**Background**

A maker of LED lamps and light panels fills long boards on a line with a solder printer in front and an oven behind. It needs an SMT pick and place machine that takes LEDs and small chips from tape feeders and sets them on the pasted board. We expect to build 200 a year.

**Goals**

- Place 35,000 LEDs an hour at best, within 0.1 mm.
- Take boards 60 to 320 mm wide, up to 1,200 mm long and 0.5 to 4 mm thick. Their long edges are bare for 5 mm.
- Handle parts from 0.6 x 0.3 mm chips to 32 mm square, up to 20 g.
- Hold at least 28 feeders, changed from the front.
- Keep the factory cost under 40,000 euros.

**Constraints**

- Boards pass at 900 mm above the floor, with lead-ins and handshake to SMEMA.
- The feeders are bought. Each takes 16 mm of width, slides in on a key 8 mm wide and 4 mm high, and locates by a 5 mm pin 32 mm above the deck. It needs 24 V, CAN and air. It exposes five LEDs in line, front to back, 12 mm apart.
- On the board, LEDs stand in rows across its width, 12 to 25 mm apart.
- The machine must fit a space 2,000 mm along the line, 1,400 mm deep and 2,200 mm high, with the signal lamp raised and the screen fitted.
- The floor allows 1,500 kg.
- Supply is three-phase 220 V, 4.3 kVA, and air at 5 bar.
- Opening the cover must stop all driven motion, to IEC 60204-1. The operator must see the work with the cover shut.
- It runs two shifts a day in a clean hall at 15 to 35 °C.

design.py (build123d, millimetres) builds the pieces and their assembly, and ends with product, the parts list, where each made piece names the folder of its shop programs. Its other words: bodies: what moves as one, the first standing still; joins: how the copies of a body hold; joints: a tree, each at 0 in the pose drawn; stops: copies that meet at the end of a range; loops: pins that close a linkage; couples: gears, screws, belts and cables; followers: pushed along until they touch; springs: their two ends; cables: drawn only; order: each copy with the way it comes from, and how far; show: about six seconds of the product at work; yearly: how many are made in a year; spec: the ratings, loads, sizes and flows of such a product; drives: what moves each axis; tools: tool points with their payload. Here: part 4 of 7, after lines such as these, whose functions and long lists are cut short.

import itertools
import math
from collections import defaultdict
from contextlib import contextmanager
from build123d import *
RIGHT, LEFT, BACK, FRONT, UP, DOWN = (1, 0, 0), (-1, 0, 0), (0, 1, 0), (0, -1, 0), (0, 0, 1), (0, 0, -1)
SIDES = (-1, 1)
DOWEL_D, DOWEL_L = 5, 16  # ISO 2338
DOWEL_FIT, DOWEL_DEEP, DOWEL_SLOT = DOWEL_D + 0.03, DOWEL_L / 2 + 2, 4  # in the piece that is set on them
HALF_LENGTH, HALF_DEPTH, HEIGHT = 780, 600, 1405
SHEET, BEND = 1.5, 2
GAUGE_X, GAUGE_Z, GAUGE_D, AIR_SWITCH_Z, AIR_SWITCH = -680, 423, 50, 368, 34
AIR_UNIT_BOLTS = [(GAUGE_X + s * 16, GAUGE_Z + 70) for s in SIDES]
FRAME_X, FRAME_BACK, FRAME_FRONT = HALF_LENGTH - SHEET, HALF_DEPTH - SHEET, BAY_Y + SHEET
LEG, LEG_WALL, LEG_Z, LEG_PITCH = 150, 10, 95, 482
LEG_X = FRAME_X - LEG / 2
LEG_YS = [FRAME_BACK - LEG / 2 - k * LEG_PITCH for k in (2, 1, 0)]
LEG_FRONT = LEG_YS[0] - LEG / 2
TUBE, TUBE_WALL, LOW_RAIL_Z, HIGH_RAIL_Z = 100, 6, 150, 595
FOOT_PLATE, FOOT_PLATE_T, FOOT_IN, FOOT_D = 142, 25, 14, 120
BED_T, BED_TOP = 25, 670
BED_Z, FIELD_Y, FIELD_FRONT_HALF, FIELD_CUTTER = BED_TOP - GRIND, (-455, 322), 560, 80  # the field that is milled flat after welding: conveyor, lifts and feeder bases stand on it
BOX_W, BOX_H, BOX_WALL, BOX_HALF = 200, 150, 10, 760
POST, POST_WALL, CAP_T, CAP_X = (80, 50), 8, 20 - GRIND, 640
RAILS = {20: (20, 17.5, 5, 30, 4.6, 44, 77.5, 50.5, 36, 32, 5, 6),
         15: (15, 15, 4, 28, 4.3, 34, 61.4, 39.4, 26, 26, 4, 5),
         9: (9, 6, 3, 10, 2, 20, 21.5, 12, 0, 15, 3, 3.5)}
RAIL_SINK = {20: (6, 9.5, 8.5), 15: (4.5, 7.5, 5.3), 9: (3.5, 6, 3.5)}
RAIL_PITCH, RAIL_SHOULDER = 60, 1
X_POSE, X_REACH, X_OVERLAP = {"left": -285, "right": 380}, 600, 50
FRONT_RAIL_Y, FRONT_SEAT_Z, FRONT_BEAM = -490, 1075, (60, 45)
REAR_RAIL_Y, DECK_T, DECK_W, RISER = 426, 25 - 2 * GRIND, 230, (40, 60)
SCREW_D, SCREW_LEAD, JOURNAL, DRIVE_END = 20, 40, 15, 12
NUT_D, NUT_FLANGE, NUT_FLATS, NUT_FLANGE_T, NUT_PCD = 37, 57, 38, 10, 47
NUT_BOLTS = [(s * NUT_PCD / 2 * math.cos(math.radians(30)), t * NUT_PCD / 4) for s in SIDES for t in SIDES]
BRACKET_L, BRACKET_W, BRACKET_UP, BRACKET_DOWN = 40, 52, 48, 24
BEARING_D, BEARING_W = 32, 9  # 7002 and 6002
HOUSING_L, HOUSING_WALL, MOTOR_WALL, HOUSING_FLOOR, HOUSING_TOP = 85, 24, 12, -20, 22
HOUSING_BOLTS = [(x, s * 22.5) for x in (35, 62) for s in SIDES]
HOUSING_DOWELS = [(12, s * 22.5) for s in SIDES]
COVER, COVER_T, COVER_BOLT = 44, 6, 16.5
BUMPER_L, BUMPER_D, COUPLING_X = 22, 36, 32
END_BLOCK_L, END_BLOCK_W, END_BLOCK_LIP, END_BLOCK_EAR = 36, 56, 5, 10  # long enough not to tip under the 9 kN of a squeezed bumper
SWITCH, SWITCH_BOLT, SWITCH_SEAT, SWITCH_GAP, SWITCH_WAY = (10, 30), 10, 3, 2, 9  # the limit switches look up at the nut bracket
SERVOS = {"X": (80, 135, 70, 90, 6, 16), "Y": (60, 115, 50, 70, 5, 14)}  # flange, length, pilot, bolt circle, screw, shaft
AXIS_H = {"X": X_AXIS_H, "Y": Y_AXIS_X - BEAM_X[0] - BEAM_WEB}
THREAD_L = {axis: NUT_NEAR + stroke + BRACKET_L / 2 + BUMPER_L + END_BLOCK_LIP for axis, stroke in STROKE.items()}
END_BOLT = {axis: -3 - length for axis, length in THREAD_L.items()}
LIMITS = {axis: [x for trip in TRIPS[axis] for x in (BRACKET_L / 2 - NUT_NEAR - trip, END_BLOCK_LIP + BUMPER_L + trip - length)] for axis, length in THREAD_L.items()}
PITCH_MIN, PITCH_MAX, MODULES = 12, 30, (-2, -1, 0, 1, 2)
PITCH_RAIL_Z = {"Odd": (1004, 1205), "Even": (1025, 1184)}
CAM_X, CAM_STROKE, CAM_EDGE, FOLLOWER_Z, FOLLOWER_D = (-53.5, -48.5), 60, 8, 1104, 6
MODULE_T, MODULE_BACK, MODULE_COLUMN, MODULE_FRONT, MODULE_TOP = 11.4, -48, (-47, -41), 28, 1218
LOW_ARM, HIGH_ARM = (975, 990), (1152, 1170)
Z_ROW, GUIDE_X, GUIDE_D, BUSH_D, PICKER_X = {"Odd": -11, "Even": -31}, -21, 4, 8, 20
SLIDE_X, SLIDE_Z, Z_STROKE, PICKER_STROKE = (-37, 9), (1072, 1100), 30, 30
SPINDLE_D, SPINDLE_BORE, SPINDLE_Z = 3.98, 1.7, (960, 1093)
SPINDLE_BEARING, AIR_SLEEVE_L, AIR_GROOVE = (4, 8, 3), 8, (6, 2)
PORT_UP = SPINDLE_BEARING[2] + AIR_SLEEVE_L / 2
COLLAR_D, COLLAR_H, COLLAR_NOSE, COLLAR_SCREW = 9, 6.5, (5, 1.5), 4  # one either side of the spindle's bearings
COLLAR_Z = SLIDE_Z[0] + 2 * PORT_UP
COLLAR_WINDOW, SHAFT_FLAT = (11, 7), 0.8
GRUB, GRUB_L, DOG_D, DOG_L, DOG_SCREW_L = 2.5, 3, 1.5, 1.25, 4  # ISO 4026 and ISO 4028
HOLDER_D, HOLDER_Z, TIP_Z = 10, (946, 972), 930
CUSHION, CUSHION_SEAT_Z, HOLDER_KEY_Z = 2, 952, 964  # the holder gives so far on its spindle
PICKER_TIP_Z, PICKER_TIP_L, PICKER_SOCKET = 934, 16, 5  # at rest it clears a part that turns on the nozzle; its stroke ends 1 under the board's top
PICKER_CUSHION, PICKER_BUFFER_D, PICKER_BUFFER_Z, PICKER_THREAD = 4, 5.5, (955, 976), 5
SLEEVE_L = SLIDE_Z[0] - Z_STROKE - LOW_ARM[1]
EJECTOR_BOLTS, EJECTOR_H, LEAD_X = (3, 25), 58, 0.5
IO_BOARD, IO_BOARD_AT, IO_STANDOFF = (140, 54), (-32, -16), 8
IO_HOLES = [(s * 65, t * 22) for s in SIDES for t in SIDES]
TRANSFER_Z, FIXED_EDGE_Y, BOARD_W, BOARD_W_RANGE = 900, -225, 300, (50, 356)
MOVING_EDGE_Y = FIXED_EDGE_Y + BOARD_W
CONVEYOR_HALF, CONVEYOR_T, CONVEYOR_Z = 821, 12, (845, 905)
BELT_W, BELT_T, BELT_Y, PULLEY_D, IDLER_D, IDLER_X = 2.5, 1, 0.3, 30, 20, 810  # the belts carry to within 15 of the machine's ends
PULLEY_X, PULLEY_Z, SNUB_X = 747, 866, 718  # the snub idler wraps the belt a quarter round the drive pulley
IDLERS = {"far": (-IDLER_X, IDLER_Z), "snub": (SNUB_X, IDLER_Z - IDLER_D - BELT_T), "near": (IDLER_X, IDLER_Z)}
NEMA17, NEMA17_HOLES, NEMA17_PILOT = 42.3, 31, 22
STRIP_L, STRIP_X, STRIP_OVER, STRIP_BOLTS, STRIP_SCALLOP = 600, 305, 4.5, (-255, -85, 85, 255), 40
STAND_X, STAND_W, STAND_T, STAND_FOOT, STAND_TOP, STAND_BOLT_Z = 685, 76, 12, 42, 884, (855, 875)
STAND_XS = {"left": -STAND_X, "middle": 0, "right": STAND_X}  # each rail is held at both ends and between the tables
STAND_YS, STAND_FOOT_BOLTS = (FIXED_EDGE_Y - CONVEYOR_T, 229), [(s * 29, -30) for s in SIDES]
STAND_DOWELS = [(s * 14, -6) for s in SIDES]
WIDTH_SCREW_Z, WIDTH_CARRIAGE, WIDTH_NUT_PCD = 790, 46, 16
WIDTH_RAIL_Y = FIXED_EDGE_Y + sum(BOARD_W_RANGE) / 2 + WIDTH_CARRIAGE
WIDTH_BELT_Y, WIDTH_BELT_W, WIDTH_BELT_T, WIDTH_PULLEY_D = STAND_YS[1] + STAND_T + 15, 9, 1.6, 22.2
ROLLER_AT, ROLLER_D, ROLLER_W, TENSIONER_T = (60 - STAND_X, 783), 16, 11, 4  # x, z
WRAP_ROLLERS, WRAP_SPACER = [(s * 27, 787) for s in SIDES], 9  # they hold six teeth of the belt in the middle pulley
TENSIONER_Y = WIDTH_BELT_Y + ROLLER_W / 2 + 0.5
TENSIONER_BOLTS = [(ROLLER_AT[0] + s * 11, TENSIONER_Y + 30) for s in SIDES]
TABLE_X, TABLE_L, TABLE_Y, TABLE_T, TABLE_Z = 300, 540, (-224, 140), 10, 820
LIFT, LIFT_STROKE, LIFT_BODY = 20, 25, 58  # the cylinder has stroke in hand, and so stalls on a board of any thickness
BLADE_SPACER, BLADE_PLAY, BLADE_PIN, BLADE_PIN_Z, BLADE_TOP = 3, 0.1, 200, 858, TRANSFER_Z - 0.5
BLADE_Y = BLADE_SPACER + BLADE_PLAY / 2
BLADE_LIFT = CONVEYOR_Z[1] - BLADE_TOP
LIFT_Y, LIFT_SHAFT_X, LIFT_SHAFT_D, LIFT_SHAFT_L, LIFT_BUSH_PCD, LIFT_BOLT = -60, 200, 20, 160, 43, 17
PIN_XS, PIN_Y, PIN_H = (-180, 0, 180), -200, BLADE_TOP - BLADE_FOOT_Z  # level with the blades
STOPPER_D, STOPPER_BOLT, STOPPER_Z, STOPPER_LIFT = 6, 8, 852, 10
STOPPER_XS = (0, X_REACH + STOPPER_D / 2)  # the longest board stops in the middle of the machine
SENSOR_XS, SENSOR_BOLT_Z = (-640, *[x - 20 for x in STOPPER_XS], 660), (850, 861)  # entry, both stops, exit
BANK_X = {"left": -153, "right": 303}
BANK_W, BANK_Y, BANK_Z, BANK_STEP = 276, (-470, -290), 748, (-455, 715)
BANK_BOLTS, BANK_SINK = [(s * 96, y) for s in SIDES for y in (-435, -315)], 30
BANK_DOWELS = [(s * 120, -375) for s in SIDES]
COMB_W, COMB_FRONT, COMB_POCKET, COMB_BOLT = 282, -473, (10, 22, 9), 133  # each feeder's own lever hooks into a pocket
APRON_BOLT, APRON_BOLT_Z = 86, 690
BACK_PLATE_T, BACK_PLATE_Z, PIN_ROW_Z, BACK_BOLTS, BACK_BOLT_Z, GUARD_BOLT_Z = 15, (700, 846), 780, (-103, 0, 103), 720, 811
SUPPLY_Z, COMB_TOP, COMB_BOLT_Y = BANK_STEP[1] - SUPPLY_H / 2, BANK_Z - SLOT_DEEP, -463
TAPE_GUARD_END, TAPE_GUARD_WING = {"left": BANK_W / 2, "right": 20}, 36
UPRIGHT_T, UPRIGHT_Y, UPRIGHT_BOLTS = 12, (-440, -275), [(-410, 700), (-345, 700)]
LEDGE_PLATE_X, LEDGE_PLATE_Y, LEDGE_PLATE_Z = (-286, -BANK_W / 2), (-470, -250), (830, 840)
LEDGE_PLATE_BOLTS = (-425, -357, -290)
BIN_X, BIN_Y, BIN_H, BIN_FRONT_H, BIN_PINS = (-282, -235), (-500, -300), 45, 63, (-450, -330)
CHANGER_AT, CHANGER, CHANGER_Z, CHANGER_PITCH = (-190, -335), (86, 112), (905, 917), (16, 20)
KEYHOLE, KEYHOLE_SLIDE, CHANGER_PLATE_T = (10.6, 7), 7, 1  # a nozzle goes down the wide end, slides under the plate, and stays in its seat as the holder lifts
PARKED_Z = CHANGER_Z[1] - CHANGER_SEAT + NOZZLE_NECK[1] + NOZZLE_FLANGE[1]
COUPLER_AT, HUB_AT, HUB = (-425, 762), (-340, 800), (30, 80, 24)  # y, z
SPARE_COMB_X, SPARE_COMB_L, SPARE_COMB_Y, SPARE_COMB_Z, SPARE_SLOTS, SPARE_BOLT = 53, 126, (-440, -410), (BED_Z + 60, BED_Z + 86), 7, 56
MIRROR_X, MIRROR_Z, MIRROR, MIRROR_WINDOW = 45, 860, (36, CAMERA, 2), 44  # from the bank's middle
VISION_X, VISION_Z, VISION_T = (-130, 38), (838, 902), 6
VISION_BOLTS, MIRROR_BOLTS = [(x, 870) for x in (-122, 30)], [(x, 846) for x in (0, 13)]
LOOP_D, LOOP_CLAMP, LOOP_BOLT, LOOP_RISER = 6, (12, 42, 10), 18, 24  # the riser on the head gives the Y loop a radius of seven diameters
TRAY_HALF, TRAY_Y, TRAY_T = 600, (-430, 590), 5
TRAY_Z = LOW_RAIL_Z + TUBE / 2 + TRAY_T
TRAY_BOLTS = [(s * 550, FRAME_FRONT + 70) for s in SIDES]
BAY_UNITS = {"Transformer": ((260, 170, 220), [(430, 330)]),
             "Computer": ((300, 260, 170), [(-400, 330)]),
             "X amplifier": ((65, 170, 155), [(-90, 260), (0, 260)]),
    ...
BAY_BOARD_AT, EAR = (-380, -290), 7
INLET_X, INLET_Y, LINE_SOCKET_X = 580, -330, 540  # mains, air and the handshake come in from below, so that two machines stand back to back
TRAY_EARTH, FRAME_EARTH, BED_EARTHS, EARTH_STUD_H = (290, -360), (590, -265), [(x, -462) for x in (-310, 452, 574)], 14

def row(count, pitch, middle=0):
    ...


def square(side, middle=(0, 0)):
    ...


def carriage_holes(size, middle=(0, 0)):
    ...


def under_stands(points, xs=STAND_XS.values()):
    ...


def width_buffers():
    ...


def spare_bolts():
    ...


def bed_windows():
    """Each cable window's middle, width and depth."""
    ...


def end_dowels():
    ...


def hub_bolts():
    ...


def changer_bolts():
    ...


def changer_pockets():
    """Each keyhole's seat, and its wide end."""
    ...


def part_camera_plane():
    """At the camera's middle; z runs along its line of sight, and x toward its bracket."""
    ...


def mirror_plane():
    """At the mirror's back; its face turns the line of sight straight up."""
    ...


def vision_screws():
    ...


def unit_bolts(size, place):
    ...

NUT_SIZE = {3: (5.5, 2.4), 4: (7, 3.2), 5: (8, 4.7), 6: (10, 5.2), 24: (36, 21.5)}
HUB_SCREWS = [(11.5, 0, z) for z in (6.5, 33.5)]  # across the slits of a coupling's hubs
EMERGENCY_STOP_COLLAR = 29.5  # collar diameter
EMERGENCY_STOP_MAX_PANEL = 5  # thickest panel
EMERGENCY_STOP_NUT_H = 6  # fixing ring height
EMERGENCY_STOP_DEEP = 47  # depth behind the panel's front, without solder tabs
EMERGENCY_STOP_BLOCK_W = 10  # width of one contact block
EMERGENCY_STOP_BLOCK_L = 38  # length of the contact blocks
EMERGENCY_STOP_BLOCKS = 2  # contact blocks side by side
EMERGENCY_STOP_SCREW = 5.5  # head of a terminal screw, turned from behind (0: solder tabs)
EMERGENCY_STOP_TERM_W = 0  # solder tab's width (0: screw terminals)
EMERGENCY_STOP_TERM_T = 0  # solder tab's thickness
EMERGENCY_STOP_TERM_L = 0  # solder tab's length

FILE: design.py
def make_emergency_stop_contacts():
    top = -EMERGENCY_STOP_MAX_PANEL - EMERGENCY_STOP_NUT_H - 2
    with BuildPart() as contacts:
        with Locations((0, 0, top - 3)):
            Box(EMERGENCY_STOP_COLLAR, EMERGENCY_STOP_COLLAR, 6)  # coupling on the body's end
        fillet(contacts.edges().filter_by(Axis.Z), 2)
        with Locations((0, 0, (top - 6 - EMERGENCY_STOP_DEEP) / 2)):
            with GridLocations(EMERGENCY_STOP_BLOCK_W, 0, EMERGENCY_STOP_BLOCKS, 1):
                Box(EMERGENCY_STOP_BLOCK_W - 0.3, EMERGENCY_STOP_BLOCK_L, EMERGENCY_STOP_DEEP + top - 6)
        if EMERGENCY_STOP_SCREW:
            with GridLocations(EMERGENCY_STOP_BLOCK_W, EMERGENCY_STOP_BLOCK_L, EMERGENCY_STOP_BLOCKS, 2):
                with Locations((0, 0, 8 - EMERGENCY_STOP_DEEP)):
                    Box(4.5, 12, 4.5, mode=Mode.SUBTRACT)  # the wire goes in at the block's end
            with GridLocations(EMERGENCY_STOP_BLOCK_W, EMERGENCY_STOP_BLOCK_L - 10, EMERGENCY_STOP_BLOCKS, 2):
                with Locations((0, 0, -EMERGENCY_STOP_DEEP)):
                    Cylinder(EMERGENCY_STOP_SCREW / 2 + 0.5, 6, mode=Mode.SUBTRACT)
                with Locations((0, 0, 2.2 - EMERGENCY_STOP_DEEP)):
                    Cylinder(EMERGENCY_STOP_SCREW / 2, 2.4)  # terminal screw, sunk
                with Locations((0, 0, 1 - EMERGENCY_STOP_DEEP)):
                    Box(EMERGENCY_STOP_SCREW, 1, 1.6, mode=Mode.SUBTRACT)
        else:
            with Locations((0, 0, -EMERGENCY_STOP_DEEP - EMERGENCY_STOP_TERM_L / 2)):
                with GridLocations(EMERGENCY_STOP_BLOCK_W, EMERGENCY_STOP_BLOCK_L - 1.6 * EMERGENCY_STOP_TERM_W, EMERGENCY_STOP_BLOCKS, 2):
                    Box(EMERGENCY_STOP_TERM_W, EMERGENCY_STOP_TERM_T, EMERGENCY_STOP_TERM_L)
    return contacts.part


INDUSTRIAL_PUSH_BUTTON_BEZEL = 29.5  # bezel diameter
INDUSTRIAL_PUSH_BUTTON_BEZEL_H = 11  # bezel height
INDUSTRIAL_PUSH_BUTTON_THREAD = 22  # barrel thread, major diameter
INDUSTRIAL_PUSH_BUTTON_BUTTON = 22.5  # button diameter
INDUSTRIAL_PUSH_BUTTON_RAISE = 0  # button's top above the bezel
INDUSTRIAL_PUSH_BUTTON_TRAVEL = 4  # button travel
INDUSTRIAL_PUSH_BUTTON_PANEL = 2  # panel thickness for which the nut is drawn
INDUSTRIAL_PUSH_BUTTON_BLOCKS = [-10, 0]  # x of each contact block's middle
INDUSTRIAL_PUSH_BUTTON_BLOCK_L = 40  # contact block length, along y
INDUSTRIAL_PUSH_BUTTON_DEPTH = 52  # depth behind the panel's front


def make_industrial_push_button_barrel():
    with BuildPart() as barrel:
        with Locations((0, 0, INDUSTRIAL_PUSH_BUTTON_BEZEL_H / 2)):
            Cylinder(INDUSTRIAL_PUSH_BUTTON_BEZEL / 2, INDUSTRIAL_PUSH_BUTTON_BEZEL_H)
        chamfer(barrel.edges().sort_by(Axis.Z)[-1], 2.2)
        with Locations((0, 0, -9)):
            Cylinder(INDUSTRIAL_PUSH_BUTTON_THREAD / 2, 18)
        with Locations((0, 0, 1)):
            Cylinder(INDUSTRIAL_PUSH_BUTTON_BUTTON / 2 + 0.15, 20, align=(Align.CENTER, Align.CENTER, Align.MIN), mode=Mode.SUBTRACT)
        with Locations((0, INDUSTRIAL_PUSH_BUTTON_THREAD / 2, -0.8)):
            Box(3, 2.4, 1.6)  # key for the notch in the panel
    return barrel.part


def make_industrial_push_button_button():
    with BuildPart() as button:
        with Locations((0, 0, 1.2 + INDUSTRIAL_PUSH_BUTTON_TRAVEL)):
            Cylinder(INDUSTRIAL_PUSH_BUTTON_BUTTON / 2, INDUSTRIAL_PUSH_BUTTON_BEZEL_H + INDUSTRIAL_PUSH_BUTTON_RAISE - 1.2 - INDUSTRIAL_PUSH_BUTTON_TRAVEL, align=(Align.CENTER, Align.CENTER, Align.MIN))
        fillet(button.edges().sort_by(Axis.Z)[-1], 0.8)
    return button.part


def make_industrial_push_button_nut():
    with BuildPart() as nut:
        with BuildSketch(Plane.XY.offset(-INDUSTRIAL_PUSH_BUTTON_PANEL)):
            Circle(14)
            with PolarLocations(14, 12):
                Circle(1, mode=Mode.SUBTRACT)  # grips for the ring spanner
            Circle(INDUSTRIAL_PUSH_BUTTON_THREAD / 2 + 0.05, mode=Mode.SUBTRACT)
        extrude(amount=-5)
    return nut.part


def make_industrial_push_button_blocks():
    with BuildPart() as blocks:
        with BuildSketch(Plane.XY.offset(-14)):
            RectangleRounded(30, INDUSTRIAL_PUSH_BUTTON_BLOCK_L, 2)  # collar that clips on the barrel
        extrude(amount=-10)
        with Locations((0, 0, -14)):
            Cylinder(INDUSTRIAL_PUSH_BUTTON_THREAD / 2 + 0.05, 8, mode=Mode.SUBTRACT)
        with Locations(*[(x, 0, -12 - INDUSTRIAL_PUSH_BUTTON_DEPTH / 2) for x in INDUSTRIAL_PUSH_BUTTON_BLOCKS]):
            Box(9.6, INDUSTRIAL_PUSH_BUTTON_BLOCK_L - 2, INDUSTRIAL_PUSH_BUTTON_DEPTH - 24)
        with Locations(*[(x, s * (INDUSTRIAL_PUSH_BUTTON_BLOCK_L / 2 - 6), -INDUSTRIAL_PUSH_BUTTON_DEPTH) for x in INDUSTRIAL_PUSH_BUTTON_BLOCKS for s in (-1, 1)]):
            Cylinder(3.3, 8, mode=Mode.SUBTRACT)  # terminal screws
        with Locations(*[(x, s * (INDUSTRIAL_PUSH_BUTTON_BLOCK_L / 2 - 6), -INDUSTRIAL_PUSH_BUTTON_DEPTH + 3) for x in INDUSTRIAL_PUSH_BUTTON_BLOCKS for s in (-1, 1)]):
            Cylinder(2.8, 2.4)
            Box(6, 0.8, 1.2, align=(Align.CENTER, Align.CENTER, Align.MAX), mode=Mode.SUBTRACT)
    return blocks.part


EXTERNAL_CIRCLIP_T = 1  # ring thickness
EXTERNAL_CIRCLIP_LUG = 3.6  # height of the lugs, across the ring
EXTERNAL_CIRCLIP_B = 2.2  # ring's width opposite the gap
EXTERNAL_CIRCLIP_HOLE = 1.7  # plier holes
EXTERNAL_CIRCLIP_WIDE = 3.4  # width of a lug, along the ring
EXTERNAL_CIRCLIP_GROOVE = 14.3  # groove diameter
EXTERNAL_CIRCLIP_GAP = 3.3  # gap between the lugs, fitted


def make_external_circlip_ring():
    inner = EXTERNAL_CIRCLIP_GROOVE / 2  # it sits on the groove's floor
    across = EXTERNAL_CIRCLIP_GAP / 2 + EXTERNAL_CIRCLIP_WIDE / 2  # from the middle to a plier hole
    with BuildPart() as ring:
        with BuildSketch() as flat:
            with Locations((0, 0.2 * EXTERNAL_CIRCLIP_B)):
                Circle(inner + 0.8 * EXTERNAL_CIRCLIP_B)  # off centre: the ring thins towards its lugs
            with Locations((-across, -0.6 * inner), (across, -0.6 * inner)):
                Rectangle(EXTERNAL_CIRCLIP_WIDE, inner + EXTERNAL_CIRCLIP_LUG, align=(Align.CENTER, Align.MAX))
            Circle(inner + EXTERNAL_CIRCLIP_LUG, mode=Mode.INTERSECT)
            Circle(inner, mode=Mode.SUBTRACT)
            Rectangle(EXTERNAL_CIRCLIP_GAP, inner + 2 * EXTERNAL_CIRCLIP_LUG, align=(Align.CENTER, Align.MAX), mode=Mode.SUBTRACT)
            fillet(flat.vertices(), 0.15 * EXTERNAL_CIRCLIP_B)
            down = math.sqrt((inner + EXTERNAL_CIRCLIP_LUG - EXTERNAL_CIRCLIP_HOLE) ** 2 - across**2)
            with Locations((-across, -down), (across, -down)):
                Circle(EXTERNAL_CIRCLIP_HOLE / 2, mode=Mode.SUBTRACT)  # for the pliers
        extrude(amount=EXTERNAL_CIRCLIP_T)
    return ring.part


TIMING_PULLEY_TEETH = 24  # teeth
TIMING_PULLEY_OD = 22.16  # diameter over the teeth
TIMING_PULLEY_DEPTH = 1.28  # groove depth
TIMING_PULLEY_TOP = 2  # groove width at the mouth
TIMING_PULLEY_BOT = 1.84  # groove width at the bottom
TIMING_PULLEY_ROUND = 0.88  # groove corner radius
TIMING_PULLEY_FACE = 10.3  # width between the flanges
TIMING_PULLEY_FD = 26  # flange diameter
TIMING_PULLEY_FT = 1.2  # flange thickness
TIMING_PULLEY_HUB = 16  # hub diameter
TIMING_PULLEY_HUBL = 7.5  # hub length
TIMING_PULLEY_L = 20.2  # length overall
TIMING_PULLEY_BORE = 8  # bore, H8
TIMING_PULLEY_KEYW = 0  # keyway width, 0 if none
TIMING_PULLEY_KEYH = 0  # keyway depth in the hub, 0 if none
TIMING_PULLEY_SCREW = 4  # set screw thread
TIMING_PULLEY_SCREWL = 3  # set screw length
TIMING_PULLEY_SOCKET = 2  # hexagon key across flats


def make_timing_pulley_pulley():
    with BuildSketch() as groove:
        Polygon((0.3, TIMING_PULLEY_TOP / 2), (-TIMING_PULLEY_DEPTH, TIMING_PULLEY_BOT / 2), (-TIMING_PULLEY_DEPTH, -TIMING_PULLEY_BOT / 2), (0.3, -TIMING_PULLEY_TOP / 2), align=None)
        fillet(groove.vertices().sort_by(Axis.X)[:2], TIMING_PULLEY_ROUND)
    with BuildPart() as pulley:
        with Locations((0, 0, TIMING_PULLEY_HUBL)):
            Cylinder(TIMING_PULLEY_OD / 2 - TIMING_PULLEY_DEPTH - 0.4, TIMING_PULLEY_L - TIMING_PULLEY_HUBL, align=(Align.CENTER, Align.CENTER, Align.MIN))
        with Locations((0, 0, TIMING_PULLEY_HUBL), (0, 0, TIMING_PULLEY_L - TIMING_PULLEY_FT)):
            Cylinder(TIMING_PULLEY_FD / 2, TIMING_PULLEY_FT, align=(Align.CENTER, Align.CENTER, Align.MIN))
        Cylinder(TIMING_PULLEY_HUB / 2, TIMING_PULLEY_HUBL, align=(Align.CENTER, Align.CENTER, Align.MIN))
        Cylinder(TIMING_PULLEY_BORE / 2, 3 * TIMING_PULLEY_L, mode=Mode.SUBTRACT)
        if TIMING_PULLEY_KEYW:
            with Locations((TIMING_PULLEY_BORE / 4 + TIMING_PULLEY_KEYH / 2, 0, 0)):
                Box(TIMING_PULLEY_BORE / 2 + TIMING_PULLEY_KEYH, TIMING_PULLEY_KEYW, 3 * TIMING_PULLEY_L, mode=Mode.SUBTRACT)
        for turn in (0, 90):  # threaded holes for the set screws
            with Locations(Location((0, 0, TIMING_PULLEY_HUBL / 2), (0, 0, turn)) * Location((0, 0, 0), (0, 90, 0))):
                Cylinder(TIMING_PULLEY_SCREW / 2 + 0.03, TIMING_PULLEY_HUB, align=(Align.CENTER, Align.CENTER, Align.MIN), mode=Mode.SUBTRACT)
        with BuildSketch(Plane.XY.offset(TIMING_PULLEY_HUBL + TIMING_PULLEY_FT)):
            Circle(TIMING_PULLEY_OD / 2)
            Circle(TIMING_PULLEY_OD / 2 - TIMING_PULLEY_DEPTH - 0.4, mode=Mode.SUBTRACT)
            with PolarLocations(TIMING_PULLEY_OD / 2, TIMING_PULLEY_TEETH):
                add(groove.sketch, mode=Mode.SUBTRACT)
        extrude(amount=TIMING_PULLEY_FACE)
    return pulley.part


def make_timing_pulley_set_screws():
    with BuildPart() as screws:
        for turn, start in ((0, TIMING_PULLEY_BORE / 2 + TIMING_PULLEY_KEYH), (90, TIMING_PULLEY_BORE / 2)):  # one bears on the key, if any, the other on the shaft
            with BuildSketch(Plane(Location((0, 0, TIMING_PULLEY_HUBL / 2), (0, 0, turn)) * Location((start, 0, 0), (0, 90, 0)))):
                Circle(TIMING_PULLEY_SCREW / 2)
            extrude(amount=TIMING_PULLEY_SCREWL)
            with BuildSketch(Plane(Location((0, 0, TIMING_PULLEY_HUBL / 2), (0, 0, turn)) * Location((start + TIMING_PULLEY_SCREWL, 0, 0), (0, 90, 0)))):
                RegularPolygon(TIMING_PULLEY_SOCKET / 2, 6, major_radius=False)
            extrude(amount=-TIMING_PULLEY_SCREWL / 2, mode=Mode.SUBTRACT)
    return screws.part


# ======== Where each copy goes, with what it moves, and in which order it is fitted

PLACES, BODIES, ORDER = defaultdict(list), defaultdict(list, frame=[]), [[]]
JOINS, JOINTS, STOPS, LOOPS, COUPLES, FOLLOWERS, SPRINGS, DRIVES, TOOLS = ([] for _ in range(9))
HALF_TURN, CLEAR, DRIVER = Rot(0, 0, 180), 1700, 90


def plain(v):
    return [round(c, 4) + 0 for c in v]


def facing(point, way, x=None):
    return Plane(point, x_dir=x, z_dir=way).location


class Unit:
    """A sub-assembly: its frame, and the body that it moves with."""

    def __init__(self, origin=Location(), body="frame"):
        self.origin, self.body = origin, body

    def at(self, place=Location(), body=None):
        return Unit(self.origin * place, body or self.body)

    def point(self, p):
        return plain((self.origin * Pos(*p)).position)

    def way(self, v):
        return plain(Vector(self.point(v)) - Vector(self.point((0, 0, 0))))

    def copy(self, name, place=Location(), body=None):
        PLACES[name].append(self.origin * place)
        BODIES[body or self.body].append(f"{name}-{len(PLACES[name])}")
        return f"{name}-{len(PLACES[name])}"

    def fit(self, copies, way=UP, travel=CLEAR):
        """They come from the way, or along a list of moves, counted from their place outward."""
        ORDER[-1].append({"put": list(copies), **({"path": [self.way(move) for move in way]} if isinstance(way, list) else {"from": self.way(way), "travel": travel})})
        return copies

    def put(self, name, place=Location(), way=UP, body=None, travel=CLEAR):
        return self.fit([self.copy(name, place, body)], way, travel)[0]

    def puts(self, name, places, way=UP, body=None, travel=CLEAR):
        return self.fit([self.copy(name, place, body) for place in places], way, travel)

    def pair(self, fixed, moving, place, way, body, travel=CLEAR):
        """The two parts of a bought unit."""
        return self.fit([self.copy(fixed, place), self.copy(moving, place, body)], way, travel)

    def screws(self, name, points, way, body=None):
        """Their heads bear at the points, and their shanks run along the way."""
        out = tuple(-Vector(way))
        return self.puts(name, [facing(p, out) for p in points], out, body, DRIVER)

    def dowels(self, holder, points):
        join("press", holder, *self.puts("Dowel", [Pos(x, y, z - DOWEL_L / 2) for x, y, z in points], travel=DRIVER))

    @contextmanager
    def bench(self, name, way=UP):
        """What is fitted within is built aside, and then brought in as one."""
        ORDER.append([])
        yield
        steps = ORDER.pop()
        ORDER[-1].append({"group": name, "steps": steps})
        self.fit(["@" + name], way)

    def joint(self, name, kind, at, axis, span=None, **more):
        JOINTS.append({"name": name, "type": kind, "on": self.body, "moves": name, "at": self.point(at), "axis": self.way(axis), **({"range": list(span)} if span else {}), **more})


def join(kind, first, *others):
    JOINS.extend([first, other, kind] for other in others)


def drive(joint, by, rated, peak, speed):
    DRIVES.append({"joint": joint, "by": list(by), "rated": rated, "peak": peak, "speed": speed})


def screw_couple(screw, slide, lead, nut, shaft):
    COUPLES.append({"follows": screw, "drive": slide, "ratio": -360 / lead, "between": [shaft, nut], "unit": True})


def stops(joint, *ends):
    STOPS.extend({"joint": joint, "at": at, "between": [a, b]} for at, a, b in ends)


MACHINE = Unit()


def handed(side):
    """Turns what is drawn for the right side half round for the left."""
    return Location() if side > 0 else HALF_TURN


def fit_base():
    m = MACHINE
    with m.bench("base"):
        bed = m.put("Bed", Pos(0, 0, BED_TOP))
        legs = {(s, y): m.put("Leg", Pos(s * LEG_X, y, LEG_Z) * handed(s), DOWN) for s in SIDES for y in LEG_YS}
        join("weld", bed, *legs.values())
        front, back = FRAME_FRONT + TUBE / 2, FRAME_BACK - TUBE / 2
        for z, ys in ((HIGH_RAIL_Z, (front, LEG_YS[1], back - TUBE / 2)), (LOW_RAIL_Z, (front, LEG_YS[1], back))):
            for y, leg_y in zip(ys, LEG_YS):
                rail = m.put("Cross rail", Pos(0, y, z) * handed(-y) * Rot(0, 180 * (z == HIGH_RAIL_Z), 0), DOWN)
                join("weld", rail, *[legs[s, leg_y] for s in SIDES], *[bed][:z == HIGH_RAIL_Z])
            for s in SIDES:
                for a, b in zip(LEG_YS, LEG_YS[1:]):
                    rail = m.put("Side rail", Pos(s * (FRAME_X - TUBE / 2), (a + b) / 2, z) * handed(s), (s, 0, 0))
                    join("weld", rail, legs[s, a], legs[s, b])
        for (s, y), leg in legs.items():
            join("weld", leg, m.put("Foot plate", Pos(s * LEG_X, y, LEG_Z) * Rot(0, 0, 90 * (s < 0)), DOWN))
        join("weld", bed, m.put("Rear box", Pos(0, REAR_RAIL_Y, BED_TOP + BOX_H / 2)))
        for s in SIDES:
            post = m.put("Front post", Pos(s * (FRAME_X - POST[0] / 2), FRONT_RAIL_Y, BED_TOP) * handed(s))
            join("weld", post, bed, m.put("Post cap", Pos(0, FRONT_RAIL_Y, FRONT_SEAT_Z + RAIL_SHOULDER - FRONT_BEAM[1]) * handed(s)))
        feet = [(s * (LEG_X - FOOT_IN), y - FOOT_IN) for s, y in legs]
        m.puts("Nut M24", [Pos(*p, LEG_Z - FOOT_PLATE_T - NUT_SIZE[24][1]) for p in feet], DOWN)
        m.puts("Levelling foot", [Pos(*p, 0) for p in feet], DOWN)


def fit_io_board(unit, place):
    seat = unit.at(place)
    seat.puts("Standoff M3x8", [Pos(*p, 0) for p in IO_HOLES])
    seat.put("IO board", Pos(0, 0, IO_STANDOFF))
    seat.screws("Button screw M3x6", [(*p, IO_STANDOFF + 1.6) for p in IO_HOLES], DOWN)


def fit_bay():
    m = MACHINE
    with m.bench("electrics", [(0, 0, 28), (0, -1200, 0)]):
        m.put("Tray", Pos(0, 0, TRAY_Z))
        for name, (size, places) in BAY_UNITS.items():
            m.puts(name, [Pos(*p, TRAY_Z) for p in places])
            m.screws("Cap screw M5x8", [(*p, TRAY_Z + 3) for place in places for p in unit_bolts(size, place)], DOWN)
        fit_io_board(m, Pos(*BAY_BOARD_AT, TRAY_Z))
        m.screws("Earth stud", [(*TRAY_EARTH, TRAY_Z)], DOWN)
        for part, nut, x in (("Inlet gland", "Gland nut", INLET_X), ("Line socket", "Line socket nut", LINE_SOCKET_X)):
            m.screws(part, [(s * x, INLET_Y, TRAY_Z - TRAY_T) for s in SIDES], UP)
            m.puts(nut, [Pos(s * x, INLET_Y, TRAY_Z) for s in SIDES])
    m.screws("Earth stud", [(*p, BED_Z) for p in (*BED_EARTHS, FRAME_EARTH)], DOWN)
    for window, (x, y, _, _) in bed_windows().items():
        join("press", "Bed-1", m.put(f"{window} seal", Pos(x, y, BED_Z if y < FIELD_Y[1] else BED_TOP), travel=DRIVER))  # the rubber is squeezed in, and drawn as fitted
    m.screws("Button screw M6x12", [(*p, TRAY_Z) for p in TRAY_BOLTS], DOWN)
    air = Pos(GAUGE_X, LEG_FRONT, GAUGE_Z)
    m.fit([m.copy("Air service unit", air), m.copy("Gauge dial", facing((GAUGE_X, 1 - HALF_DEPTH, GAUGE_Z), FRONT, RIGHT))], FRONT)
    m.screws("Button screw M6x12", [(x, LEG_FRONT - 3, z) for x, z in AIR_UNIT_BOLTS], BACK)


def fit_guide(unit, name, size, bolts, screw, carriages, end=1):
    """A profile rail along the unit's x, and its carriages as (x, body), which slide on from one end."""
    rail = unit.put(f"{name} rail")
    unit.screws(screw, [(x, 0, RAILS[size][1] - RAIL_SINK[size][2]) for x in bolts], DOWN)
    return [unit.put(f"{name} carriage", Pos(x, 0, 0), (end, 0, 0), body, bolts[-1] + RAIL_PITCH / 2 + RAILS[size][6] - end * x) for x, body in sorted(carriages)[::end]]


def fit_lifts():
    tables = {}
    for hand, s in zip(("left", "right"), SIDES):
        name, lift = f"{hand} lift", MACHINE.at(Pos(s * TABLE_X, LIFT_Y, BED_Z))
        shafts = [(t * LIFT_SHAFT_X, 0) for t in SIDES]
        by = lift.pair("Lift cylinder", "Lift rod", Location(), UP, name)
        lift.screws("Cap screw M5x70", [(t * LIFT_BOLT, t * LIFT_BOLT, LIFT_BODY) for t in SIDES], DOWN)
        lift.puts("Lift bush", [Pos(*p, 0) for p in shafts])
        lift.screws("Cap screw M5x20", [(*p, 8) for shaft in shafts for p in square(LIFT_BUSH_PCD / math.sqrt(2), shaft)], DOWN)
        top = MACHINE.at(Pos(s * TABLE_X, 0, TABLE_Z), name)
        with top.bench(f"{hand} table"):
            tables[s] = top.put("Lift table")
            top.puts("Lift shaft", [Pos(x, LIFT_Y, -TABLE_T) for x, _ in shafts], DOWN)
            top.screws("Countersunk screw M8x25", [(x, LIFT_Y, -0.1) for x, _ in shafts], DOWN)
        top.screws("Countersunk screw M8x25", [(0, LIFT_Y, -0.1)], DOWN)
        for x in PIN_XS:
            with top.bench(f"{hand} support pin at {x}"):
                pin = top.put("Support pin", Pos(x, PIN_Y, 0))
                magnet = top.put("Pin magnet", Pos(x, PIN_Y, 0), DOWN)
            join("glue", magnet, pin)
            join("magnet", magnet, tables[s])
        lift.joint(name, "slide", (0, 0, LIFT_BODY), UP, (0, LIFT))
        stops(name, (0, *by))
        drive(name, by, 400, 400, 70)
    return tables


def fit_width_drive():
    m, pulleys, span = MACHINE, {}, [w - BOARD_W for w in BOARD_W_RANGE]
    m.joint("width", "slide", (0, MOVING_EDGE_Y, TRANSFER_Z), BACK, span)
    for hand, x in STAND_XS.items():
        turning = f"{hand} width screw"
        guide = m.at(facing((x, WIDTH_RAIL_Y, BED_Z), UP, BACK))
        carriage, = fit_guide(guide, "Width", 15, row(6, RAIL_PITCH), "Cap screw M4x20", [(MOVING_EDGE_Y + WIDTH_CARRIAGE - WIDTH_RAIL_Y, "width")])
        buffers = m.puts("Buffer", [Pos(*p, BED_Z) for p in width_buffers() if p[0] == x])
        front, back = STAND_YS[0] - STAND_T, STAND_YS[1] + STAND_T
        nut_y = MOVING_EDGE_Y + CONVEYOR_T + STAND_T
        m.dowels("Bed-1", [(*p, BED_Z) for p in under_stands(STAND_DOWELS, [x])])
        with m.bench(f"{hand} width axis"):
            m.put("Rail stand", Pos(x, STAND_YS[0], 0))
            if x < 0:
                motor = m.pair("Width motor", "Width motor screw", facing((x, front, WIDTH_SCREW_Z), FRONT, RIGHT), FRONT, turning)
                m.screws("Cap screw M3x16", [(px, STAND_YS[0], z) for px, z in square(NEMA17_HOLES, (x, WIDTH_SCREW_Z))], FRONT)
                shaft = motor[1]
            else:
                outer, inner = m.pair("Width bearing outer ring", "Width bearing inner ring", facing((x, front, WIDTH_SCREW_Z), BACK), FRONT, turning)
                shaft = m.put("Lead screw", facing((x, front, WIDTH_SCREW_Z), FRONT), FRONT, turning)
                join("press", outer, BODIES["frame"][-2])
                join("glue", inner, shaft)
            with m.bench(f"{hand} rail carrier", BACK):
                m.put("Rail carrier", Pos(x, MOVING_EDGE_Y + CONVEYOR_T, 0) * HALF_TURN, body="width")
                nut = m.put("Width motor nut" if x < 0 else "Lead nut", facing((x, nut_y, WIDTH_SCREW_Z), BACK, RIGHT), BACK, "width")
                m.screws("Cap screw M3x12", [(x + t * WIDTH_NUT_PCD / 2, nut_y + 3.5, WIDTH_SCREW_Z) for t in SIDES], FRONT, "width")
            stand = m.put("Rail stand", Pos(x, STAND_YS[1], 0) * HALF_TURN, BACK)
            outer, inner = m.pair("Width bearing outer ring", "Width bearing inner ring", facing((x, back, WIDTH_SCREW_Z), FRONT), BACK, turning)
            hub = facing((x, WIDTH_BELT_Y - TIMING_PULLEY_FACE / 2 - TIMING_PULLEY_FT - TIMING_PULLEY_HUBL, WIDTH_SCREW_Z), BACK, UP)
            pulleys[hand], _ = m.fit([m.copy(part, hub, turning) for part in ("Timing pulley", "Pulley set screws")], BACK)
        join("press", outer, stand)
        join("glue", shaft, inner)  # retaining compound
        m.screws("Cap screw M6x25", [(*p, BED_Z + STAND_T) for p in under_stands(STAND_FOOT_BOLTS, [x])], DOWN)
        m.screws("Cap screw M4x16", [(*p, BED_Z + RAILS[15][3] + STAND_T) for p in carriage_holes(15, (x, MOVING_EDGE_Y + WIDTH_CARRIAGE))], DOWN, "width")
        m.joint(turning, "hinge", (x, 0, WIDTH_SCREW_Z), BACK)
        if x < 0:
            screw_couple(turning, "width", 2, nut, shaft)
            stops("width", *[(at, carriage, buffer) for at, buffer in zip(span, buffers)])
    m.puts("Roller spacer", [facing((x, back, z), BACK) for x, z in WRAP_ROLLERS], BACK, travel=2 * STAND_T)
    m.puts("Track roller", [facing((x, back + WRAP_SPACER, z), BACK) for x, z in WRAP_ROLLERS], BACK, travel=3 * STAND_T)
    belt = m.copy("Width belt", facing((0, WIDTH_BELT_Y + WIDTH_BELT_W / 2, 0), FRONT, RIGHT))
    ORDER[-1].append({"put": [belt], "in_place": "wound"})
    with m.bench("belt tensioner", [(0, 20, 0), (0, 0, CLEAR)]):
        m.put("Belt tensioner")
        m.screws("Track roller", [(ROLLER_AT[0], TENSIONER_Y, ROLLER_AT[1])], BACK)
        m.put("Nut M6", facing((ROLLER_AT[0], TENSIONER_Y + TENSIONER_T, ROLLER_AT[1]), BACK), BACK)
    m.screws("Cap screw M5x12", [(*p, BED_Z + TENSIONER_T) for p in TENSIONER_BOLTS], DOWN)
    COUPLES.extend({"follows": f"{hand} width screw", "drive": "left width screw", "between": [pulleys[hand], pulleys["left"]], "belt": belt} for hand in ("middle", "right"))
    drive("width", motor, 500, 500, 20)


def fit_conveyor_rail(name, rail, tables):
    wheel, blades = f"{name} belt", {}
    with rail.bench(f"{name} conveyor rail"):
        rail.put("Conveyor rail")
        motor = rail.pair("Belt motor", "Belt motor shaft", facing((PULLEY_X, -CONVEYOR_T, PULLEY_Z), FRONT, UP), FRONT, wheel)
        rail.screws("Cap screw M3x12", [(x, -4, z) for x, z in square(NEMA17_HOLES, (PULLEY_X, PULLEY_Z))], FRONT)
        driver = rail.put("Drive pulley", facing((PULLEY_X, BELT_Y, PULLEY_Z), BACK, UP), BACK, wheel)
        rail.screws("Set screw M3x6", [(PULLEY_X, BELT_Y + 8, PULLEY_Z + 8)], DOWN, wheel)
        idlers = {place: rail.put("Idler pulley", facing((x, BELT_Y, z), BACK), BACK, f"{name} {place} idler") for place, (x, z) in IDLERS.items()}
        rail.screws("Shoulder screw 6x10", [(x, 0, z) for x, z in IDLERS.values()], FRONT)
        belt = rail.copy("Conveyor belt", facing((0, BELT_Y + BELT_W, 0), FRONT, RIGHT))
        ORDER[-1].append({"put": [belt], "in_place": "wound"})
        for s in SIDES:
            table = s if name == "front" else -s
            blade, pins = f"{name} {'left' if table < 0 else 'right'} blade", [(s * TABLE_X + t * BLADE_PIN, 0, BLADE_PIN_Z) for t in SIDES]
            rail.puts("Blade spacer", [facing(p, BACK) for p in pins], BACK)
            copy = rail.put("Clamp blade", Pos(s * TABLE_X, BLADE_Y, 0), BACK, blade)
            rail.screws("Shoulder screw 6x4.6", pins, FRONT)
            rail.joint(blade, "slide", (s * TABLE_X, BLADE_Y, BLADE_PIN_Z), UP, (0, BLADE_LIFT))
            FOLLOWERS.append({"joint": blade, "between": [copy, tables[table]], "toward": -1})
            blades[blade] = copy
        strips = rail.puts("Clamp strip", [Pos(s * STRIP_X, 0, CONVEYOR_Z[1]) for s in SIDES])
        for (blade, copy), strip, hand, s in zip(blades.items(), strips, X_POSE, SIDES):
            stops(blade, (BLADE_LIFT, copy, strip))
            if name == "front":
                stops(f"{hand} lift", (LIFT, tables[s], copy))  # the blade then stands against its strip
        rail.screws("Button screw M3x8", [(s * STRIP_X + x, -CONVEYOR_T / 2, CONVEYOR_Z[1] + SHEET) for s in SIDES for x in STRIP_BOLTS], DOWN)
        if name == "front":
            rail.puts("Board sensor", [Pos(x, 0, 0) for x in SENSOR_XS], BACK)
            rail.screws("Cap screw M3x20", [(x, 12, z) for x in SENSOR_XS for z in SENSOR_BOLT_Z], FRONT)
            for stopper, x in zip(("middle stopper", "end stopper"), STOPPER_XS):
                rail.puts("Stopper spacer", [facing((x + s * STOPPER_BOLT, 0, STOPPER_Z), BACK) for s in SIDES], BACK)
                by = rail.pair("Stopper cylinder", "Stopper rod", Pos(x, 17, STOPPER_Z), BACK, stopper)
                rail.screws("Cap screw M3x35", [(x + s * STOPPER_BOLT, 27, STOPPER_Z) for s in SIDES], FRONT)
                rail.joint(stopper, "slide", (x, 17, STOPPER_Z + 30), UP, (0, STOPPER_LIFT))
                stops(stopper, (0, *by), (STOPPER_LIFT, *by))
                drive(stopper, by, 45, 45, 100)
    rail.screws("Cap screw M5x20", [(x, -CONVEYOR_T - STAND_T, z) for x in STAND_XS.values() for z in STAND_BOLT_Z], BACK)
    axis = BACK if name == "front" else FRONT
    rail.joint(wheel, "hinge", (PULLEY_X, 2, PULLEY_Z), axis)
    for place, (x, z) in IDLERS.items():
        rail.joint(f"{name} {place} idler", "hinge", (x, 2, z), axis)
        COUPLES.append({"follows": f"{name} {place} idler", "drive": wheel, "between": [idlers[place], driver], "belt": belt, **({"crossed": True} if place == "snub" else {})})
    drive(wheel, motor, 0.3, 0.42, 1850)


def vision(hand):
    return MACHINE.at(Pos(BANK_X[hand] + MIRROR_X, FIXED_EDGE_Y - CONVEYOR_T, 0))


def fit_vision(hand):
    v = vision(hand)
    with v.bench(f"{hand} part vision", FRONT):
        v.put("Part camera bracket")
        v.put("Part camera", part_camera_plane().location, FRONT)
        holder = v.put("Mirror holder", way=FRONT)
        v.screws("Countersunk screw M3x10", [(x, -0.1, z) for x, _, z in vision_screws()], FRONT)
        join("glue", holder, v.put("Mirror", mirror_plane().location))
    v.screws("Cap screw M5x16", [(x, -VISION_T, z) for x, z in VISION_BOLTS], BACK)

def fit_station(hand):
    st, top, half = MACHINE.at(Pos(BANK_X[hand], 0, 0)), LEDGE_PLATE_Z[1], BANK_W / 2
    st.dowels("Bed-1", [(*p, BED_Z) for p in BANK_DOWELS])
    with st.bench(f"{hand} feeder station", [(0, 0, DOWEL_DEEP), (0, -40, 0), (0, 0, CLEAR)]):
        st.put("Feeder base")
        st.put("Feeder supply rail")
        st.put("Feeder comb")
        st.screws("Cap screw M4x50", [(s * COMB_BOLT, COMB_BOLT_Y, COMB_TOP - 5) for s in SIDES], DOWN)
        st.put("Feeder apron", way=FRONT)
        st.screws("Button screw M4x10", [(s * APRON_BOLT, BANK_Y[0] - SHEET, APRON_BOLT_Z) for s in SIDES], BACK)
        st.put("Feeder back plate", way=BACK)
        st.screws("Cap screw M6x25", [(x, BANK_Y[1] + BACK_PLATE_T, BACK_BOLT_Z) for x in BACK_BOLTS], FRONT)
        st.put(f"{hand.title()} tape guard", way=BACK)
        st.screws("Button screw M8x12", [(x, BANK_Y[1] + BACK_PLATE_T + SHEET, GUARD_BOLT_Z) for x in BACK_BOLTS if x < TAPE_GUARD_END[hand]], FRONT)
        st.put("Station upright", way=LEFT)
        st.screws("Cap screw M6x25", [(-half - UPRIGHT_T, *p) for p in UPRIGHT_BOLTS], RIGHT)
        st.put("Feeder air valve", Pos(-half - UPRIGHT_T, *COUPLER_AT), LEFT)
        st.screws("Cap screw M4x25", [(-half - UPRIGHT_T - 16, COUPLER_AT[0], COUPLER_AT[1] + s * 12) for s in SIDES], RIGHT)
        st.put("Feeder hub", facing((-half - UPRIGHT_T, *HUB_AT), LEFT, UP), LEFT)
        st.screws("Cap screw M4x12", [(-half - UPRIGHT_T - 3, *p) for p in hub_bolts()], RIGHT)
        shelf = st.put("Station shelf")
        st.dowels(shelf, [(sum(BIN_X) / 2, y, top) for y in BIN_PINS])
        st.screws("Cap screw M5x20", [(-half - UPRIGHT_T / 2, y, top) for y in LEDGE_PLATE_BOLTS], DOWN)
        with st.bench(f"{hand} reject bin"):
            trough = st.put("Reject bin")
            join("weld", trough, st.put("Bin front", Pos(0, BIN_Y[0], 0), FRONT), st.put("Bin end", Pos(0, BIN_Y[1] - SHEET, 0), BACK))
        join("rests", trough, shelf)
        st.puts("Standoff M4x65", [Pos(*p, top) for p in changer_bolts()])
        changer = st.put("Nozzle changer")
        join("rests", changer, *st.puts("Large nozzle", [Pos(*seat, PARKED_Z) for seat, _ in changer_pockets()[:5]]))
        for k, (seat, _) in enumerate(changer_pockets()[5:10], 1):
            with st.bench(f"{hand} fine nozzle {k}"):
                nozzle = st.put("Fine nozzle", Pos(*seat, PARKED_Z))
                join("glue", nozzle, st.put("Ceramic tip", Pos(*seat, PARKED_Z + TIP_Z - HOLDER_Z[0]), DOWN))
            join("rests", changer, nozzle)
        st.put("Changer plate")
        st.screws("Cap screw M4x20", [(*p, CHANGER_Z[1] + CHANGER_PLATE_T) for p in changer_bolts()], DOWN)
    st.screws("Cap screw M6x60", [(*p, BANK_Z - BANK_SINK) for p in BANK_BOLTS], DOWN)


def fit_spare_comb():
    MACHINE.puts("Standoff M6x60", [Pos(*p, BED_Z) for p in spare_bolts()])
    MACHINE.put("Spare comb", Pos(SPARE_COMB_X, 0, 0))
    MACHINE.screws("Cap screw M6x25", [(*p, SPARE_COMB_Z[1] - 7) for p in spare_bolts()], DOWN)


def along(x):
    """Lays a part's z along a screw drive's x."""
    return facing((x, 0, 0), RIGHT, BACK)


def fit_hub_screw(d, name, hub):
    x, _, z = HUB_SCREWS[hub]
    d.at(along(COUPLING_X)).screws("Cap screw M3x12", [(x, 4, z)], FRONT, f"{name} screw")


def fit_motor(d, axis, name):
    _, _, _, circle, screw, _ = SERVOS[axis]
    aside = [(0, 0, 5), (0, -15, 0)] if axis == "X" else []  # past the other gantry's saddle
    motor = d.pair(f"{axis} motor", f"{axis} motor shaft", along(HOUSING_L), [(40, 0, 0), *aside, (0, 0, 150)], f"{name} screw")
    d.screws(f"Cap screw M{screw}x20", [(HOUSING_L + 8, *p) for p in square(circle / math.sqrt(2))], LEFT)
    fit_hub_screw(d, name, 1)
    return motor


def fit_switch(seat, name):
    seat.put(name, travel=DRIVER)
    seat.screws("Cap screw M3x8", [(0, s * SWITCH_BOLT, SWITCH_SEAT) for s in SIDES], DOWN)


def fit_screw_drive(d, axis, name, base, nut_x, sign, span):
    """The ball screw with its bearings, stops and coupling. sign: how the drive's x lies to the joint's axis."""
    turning, far = f"{name} screw", -THREAD_L[axis]
    d.dowels(base, [(*p, -AXIS_H[axis]) for p in HOUSING_DOWELS + (end_dowels() if axis == "X" else [])])
    for x in LIMITS[axis]:
        fit_switch(d.at(Pos(x, 0, -AXIS_H[axis])), f"{axis} limit switch")
    with d.bench(f"{name} drive"):
        screw, nut = d.fit([d.copy(f"{axis} ball screw", along(0), turning), d.copy(f"{axis} ball nut", along(nut_x + BRACKET_L / 2), name)])
        d.put("Nut bracket", Pos(nut_x, 0, 0), LEFT, name)
        d.screws("Cap screw M5x20", [(nut_x + BRACKET_L / 2 + NUT_FLANGE_T, *p) for p in NUT_BOLTS], LEFT, name)
        with d.bench(f"{name} fixed end", RIGHT):
            d.put(f"{axis} drive housing")
            for x in (BEARING_W, 0):
                d.pair("Fixed bearing outer ring", "Fixed bearing inner ring", along(x), LEFT, turning)
            cover = d.put("Bearing cover", way=LEFT)
            d.screws("Cap screw M4x16", [(-COVER_T, *p) for p in square(2 * COVER_BOLT)], RIGHT)
            near = d.put("Bumper", along(-COVER_T - BUMPER_L), LEFT)
        d.put("Lock nut", along(2 * BEARING_W), RIGHT, turning)
        coupling = d.put(f"{axis} coupling", along(COUPLING_X), RIGHT, turning)
        fit_hub_screw(d, name, 0)
        with d.bench(f"{name} floating end", LEFT):
            end = d.put(f"{axis} end block", Pos(far, 0, 0))
            away = d.put("Bumper", along(far + END_BLOCK_LIP), RIGHT)
            outer, inner = d.pair("Floating bearing outer ring", "Floating bearing inner ring", along(far - BEARING_W), LEFT, turning)
        clip = d.put("Circlip", along(far - BEARING_W - 1.05), LEFT, turning)
    long, short = {"X": ("Cap screw M5x65", "Cap screw M5x35"), "Y": ("Cap screw M5x50", "Cap screw M5x20")}[axis]
    d.screws(short, [(*p, HOUSING_FLOOR) for p in HOUSING_BOLTS], DOWN)
    d.screws(long, [(END_BOLT[axis], y, END_BLOCK_EAR) for _, y in HOUSING_BOLTS[:2]], DOWN)
    join("press", screw, inner)
    join("clamp", screw, coupling)
    join("snap", clip, screw)
    join("glue", cover, near)
    join("glue", end, away)
    d.joint(turning, "hinge", (0, 0, 0), (sign, 0, 0))
    screw_couple(turning, name, SCREW_LEAD, nut, screw)
    stops(name, *zip(span, (nut, nut), (away, near)[::sign]))
    return coupling


def fit_module(head, hand, k, cam):
    """One spindle module: its lift screw, slide, turning spindle and picker."""
    kind, number = "Odd" if k % 2 == 0 else "Even", f"{hand} {k + 3}"
    name, lift, screw, turn, cushion, picker, give = (f"{hand} {word} {k + 3}" for word in ("module", "z", "z screw", "r", "cushion", "picker", "picker cushion"))
    m = head.at(Pos(0, k * PITCH_MAX, 0), name if k else None)
    slide, (low, top) = m.at(body=lift), SLIDE_Z
    with m.bench(f"module frame {number}", RIGHT):
        frame = m.put(f"{kind} module frame")
        m.screws("Cam follower", [(MODULE_COLUMN[0], 0, FOLLOWER_Z)], RIGHT)
        join("press", frame, m.put("Spindle bush", Pos(0, 0, LOW_ARM[0]), DOWN))
    m.screws("Button screw M3x10", [(MODULE_COLUMN[1], 0, z + dz) for z in PITCH_RAIL_Z[kind] for _, dz in carriage_holes(9)], LEFT)
    lower = m.put("Stop sleeve", Pos(GUIDE_X, 0, LOW_ARM[1]), RIGHT)
    spring = m.put("Return spring", Pos(GUIDE_X, 0, LOW_ARM[1]), [(0, 0, SLEEVE_L + 2), (70, 0, 0)])
    with slide.bench(f"slide {number}", RIGHT):
        body = slide.put("Z slide")
        bushes = slide.put("Ball bush", Pos(GUIDE_X, 0, low), DOWN), slide.put("Ball bush", Pos(GUIDE_X, 0, top - 12))
        join("glue", body, *bushes)
        upper_bearing = slide.pair("Spindle bearing outer ring", "Spindle bearing inner ring", Pos(0, 0, low + SPINDLE_BEARING[2] + AIR_SLEEVE_L), DOWN, turn)
        join("glue", body, slide.put("Air sleeve", Pos(0, 0, low + SPINDLE_BEARING[2]), DOWN))
        lower_bearing = slide.pair("Spindle bearing outer ring", "Spindle bearing inner ring", Pos(0, 0, low), DOWN, turn)
        slide.put("Air nipple", facing((SLIDE_X[1], 0, low + PORT_UP), RIGHT, BACK), RIGHT)
        slide.put("Spindle collar", Pos(0, 0, COLLAR_Z), [(0, 0, 1.2), (0, 30, 0)], turn)
        nut = slide.put("Z nut", Pos(Z_ROW[kind], 0, top))
        r_motor = slide.pair("R motor", "R motor shaft", Pos(0, 0, top), UP, turn)
    upper = m.put("Stop sleeve", Pos(GUIDE_X, 0, top), BACK)
    rod = m.put("Guide rod", Pos(GUIDE_X, 0, LOW_ARM[0]))
    m.screws("Set screw M2.5x3", [(GUIDE_X, GUIDE_D / 2 + GRUB_L, sum(LOW_ARM) / 2)], FRONT)
    z_motor = m.pair("Z motor", "Z screw", Pos(Z_ROW[kind], 0, HIGH_ARM[1]), UP, screw)
    m.put("Spindle collar", Pos(0, 0, low) * Rot(0, 180, 0), BACK, turn, DRIVER)
    with m.bench(f"spindle {number}", DOWN):
        spindle = m.put("Spindle", body=turn)
        cushion_spring = m.put("Cushion spring", Pos(0, 0, CUSHION_SEAT_Z), DOWN, turn)
        holder = m.put("Nozzle holder", Pos(0, 0, HOLDER_Z[0]), DOWN, cushion)
        key, = m.screws("Dog screw", [(0, HOLDER_D / 2, HOLDER_KEY_Z)], FRONT, cushion)
        magnet = m.put("Ring magnet", Pos(0, 0, HOLDER_Z[0]), DOWN, cushion)
    m.screws("Dog screw", [(0, SHAFT_FLAT + DOG_SCREW_L, COLLAR_Z + COLLAR_SCREW)], FRONT, turn)
    m.screws("Set screw M2.5x3", [(0, SPINDLE_D / 2 + GRUB_L, low - COLLAR_SCREW)], FRONT, turn)
    nozzle = m.put("Nozzle", Pos(0, 0, HOLDER_Z[0]), DOWN, cushion)
    cylinder = m.pair("Picker cylinder", "Picker rod", Pos(PICKER_X, 0, LOW_ARM[1]), [(0, 0, 40), (40, 0, 0)], picker)
    buffer = m.at(body=picker).pair("Picker buffer", "Picker plunger", Pos(PICKER_X, 0, 0), DOWN, give)
    tip = m.put("Picker tip", Pos(PICKER_X, 0, PICKER_TIP_Z), DOWN, give)
    m.put("Vacuum ejector", Pos(0, 0, HIGH_ARM[1]))
    m.screws("Cap screw M2.5x10", [(x, 0, HIGH_ARM[1] + 4) for x in EJECTOR_BOLTS], DOWN)
    join("glue", body, upper_bearing[0], lower_bearing[0])
    join("press", rod, lower, upper)  # the tubes are stretched on to the rod, and drawn as fitted
    join("glue", holder, magnet)
    join("magnet", magnet, nozzle)
    join("glue", buffer[1], tip)
    if k:
        head.joint(name, "slide", (MODULE_BACK, k * PITCH_MAX, FOLLOWER_Z), BACK, sorted((0, k * (PITCH_MIN - PITCH_MAX))))
        LOOPS.append({"between": [cam, name], "type": "slot", "at": m.point((sum(CAM_X) / 2, 0, FOLLOWER_Z)), "axis": m.way(RIGHT),
                      "along": m.way(tuple(Vector(0, k * (PITCH_MAX - PITCH_MIN), CAM_STROKE).normalized()))})
    m.joint(lift, "slide", (GUIDE_X, 0, low), UP, (-Z_STROKE, 0))
    m.joint(screw, "hinge", (Z_ROW[kind], 0, top), UP)
    slide.joint(turn, "hinge", (0, 0, low), UP, (-180, 180))
    m.joint(picker, "slide", (PICKER_X, 0, LOW_ARM[1]), UP, (-PICKER_STROKE, 0))
    m.at(body=turn).joint(cushion, "slide", (0, 0, HOLDER_KEY_Z), UP, (0, CUSHION))
    m.at(body=picker).joint(give, "slide", (PICKER_X, 0, PICKER_BUFFER_Z[0]), UP, (0, PICKER_CUSHION))
    stops(cushion, (0, key, spindle), (CUSHION, key, spindle))
    stops(give, (0, *buffer), (PICKER_CUSHION, *buffer))
    stops(lift, (-Z_STROKE, bushes[0], lower), (0, bushes[1], upper))
    stops(picker, (-PICKER_STROKE, *cylinder), (0, *cylinder))
    screw_couple(screw, lift, 4, nut, z_motor[1])
    SPRINGS.append({"copy": spring, "from": [m.body, m.point((GUIDE_X, 0, LOW_ARM[1]))], "to": [lift, m.point((GUIDE_X, 0, low))]})
    SPRINGS.append({"copy": cushion_spring, "from": [cushion, m.point((0, 0, CUSHION_SEAT_Z))], "to": [turn, m.point((0, 0, SPINDLE_Z[0]))]})
    drive(lift, z_motor, 11, 34, 800)
    drive(turn, r_motor, 0.02, 0.05, 3000)
    drive(picker, cylinder, 10, 10, 500)
    TOOLS.append({"on": holder, "at": m.point((0, 0, TIP_Z)), "payload_kg": 0.02})  # with the large nozzle from the changer


def fit_with_nuts(unit, screw, points, way, thick):
    unit.screws(screw, points, way)
    unit.puts("Nut " + screw.split()[-1].split("x")[0], [facing(Vector(p) + Vector(way) * thick, way) for p in points], way, travel=12)


def fit_loop_clamp(seat, riser=0):
    """On the head's cover it stands on a riser, and its screws take nuts."""
    if riser:
        seat.put("Clamp riser", travel=DRIVER)
    seat.put("Loop clamp", Pos(0, 0, riser), travel=DRIVER)
    bolts = [(0, s * LOOP_BOLT, riser + LOOP_CLAMP[2]) for s in SIDES]
    if riser:
        fit_with_nuts(seat, "Cap screw M3x40", bolts, DOWN, riser + LOOP_CLAMP[2] + SHEET)
    else:
        seat.screws("Cap screw M3x16", bolts, DOWN)
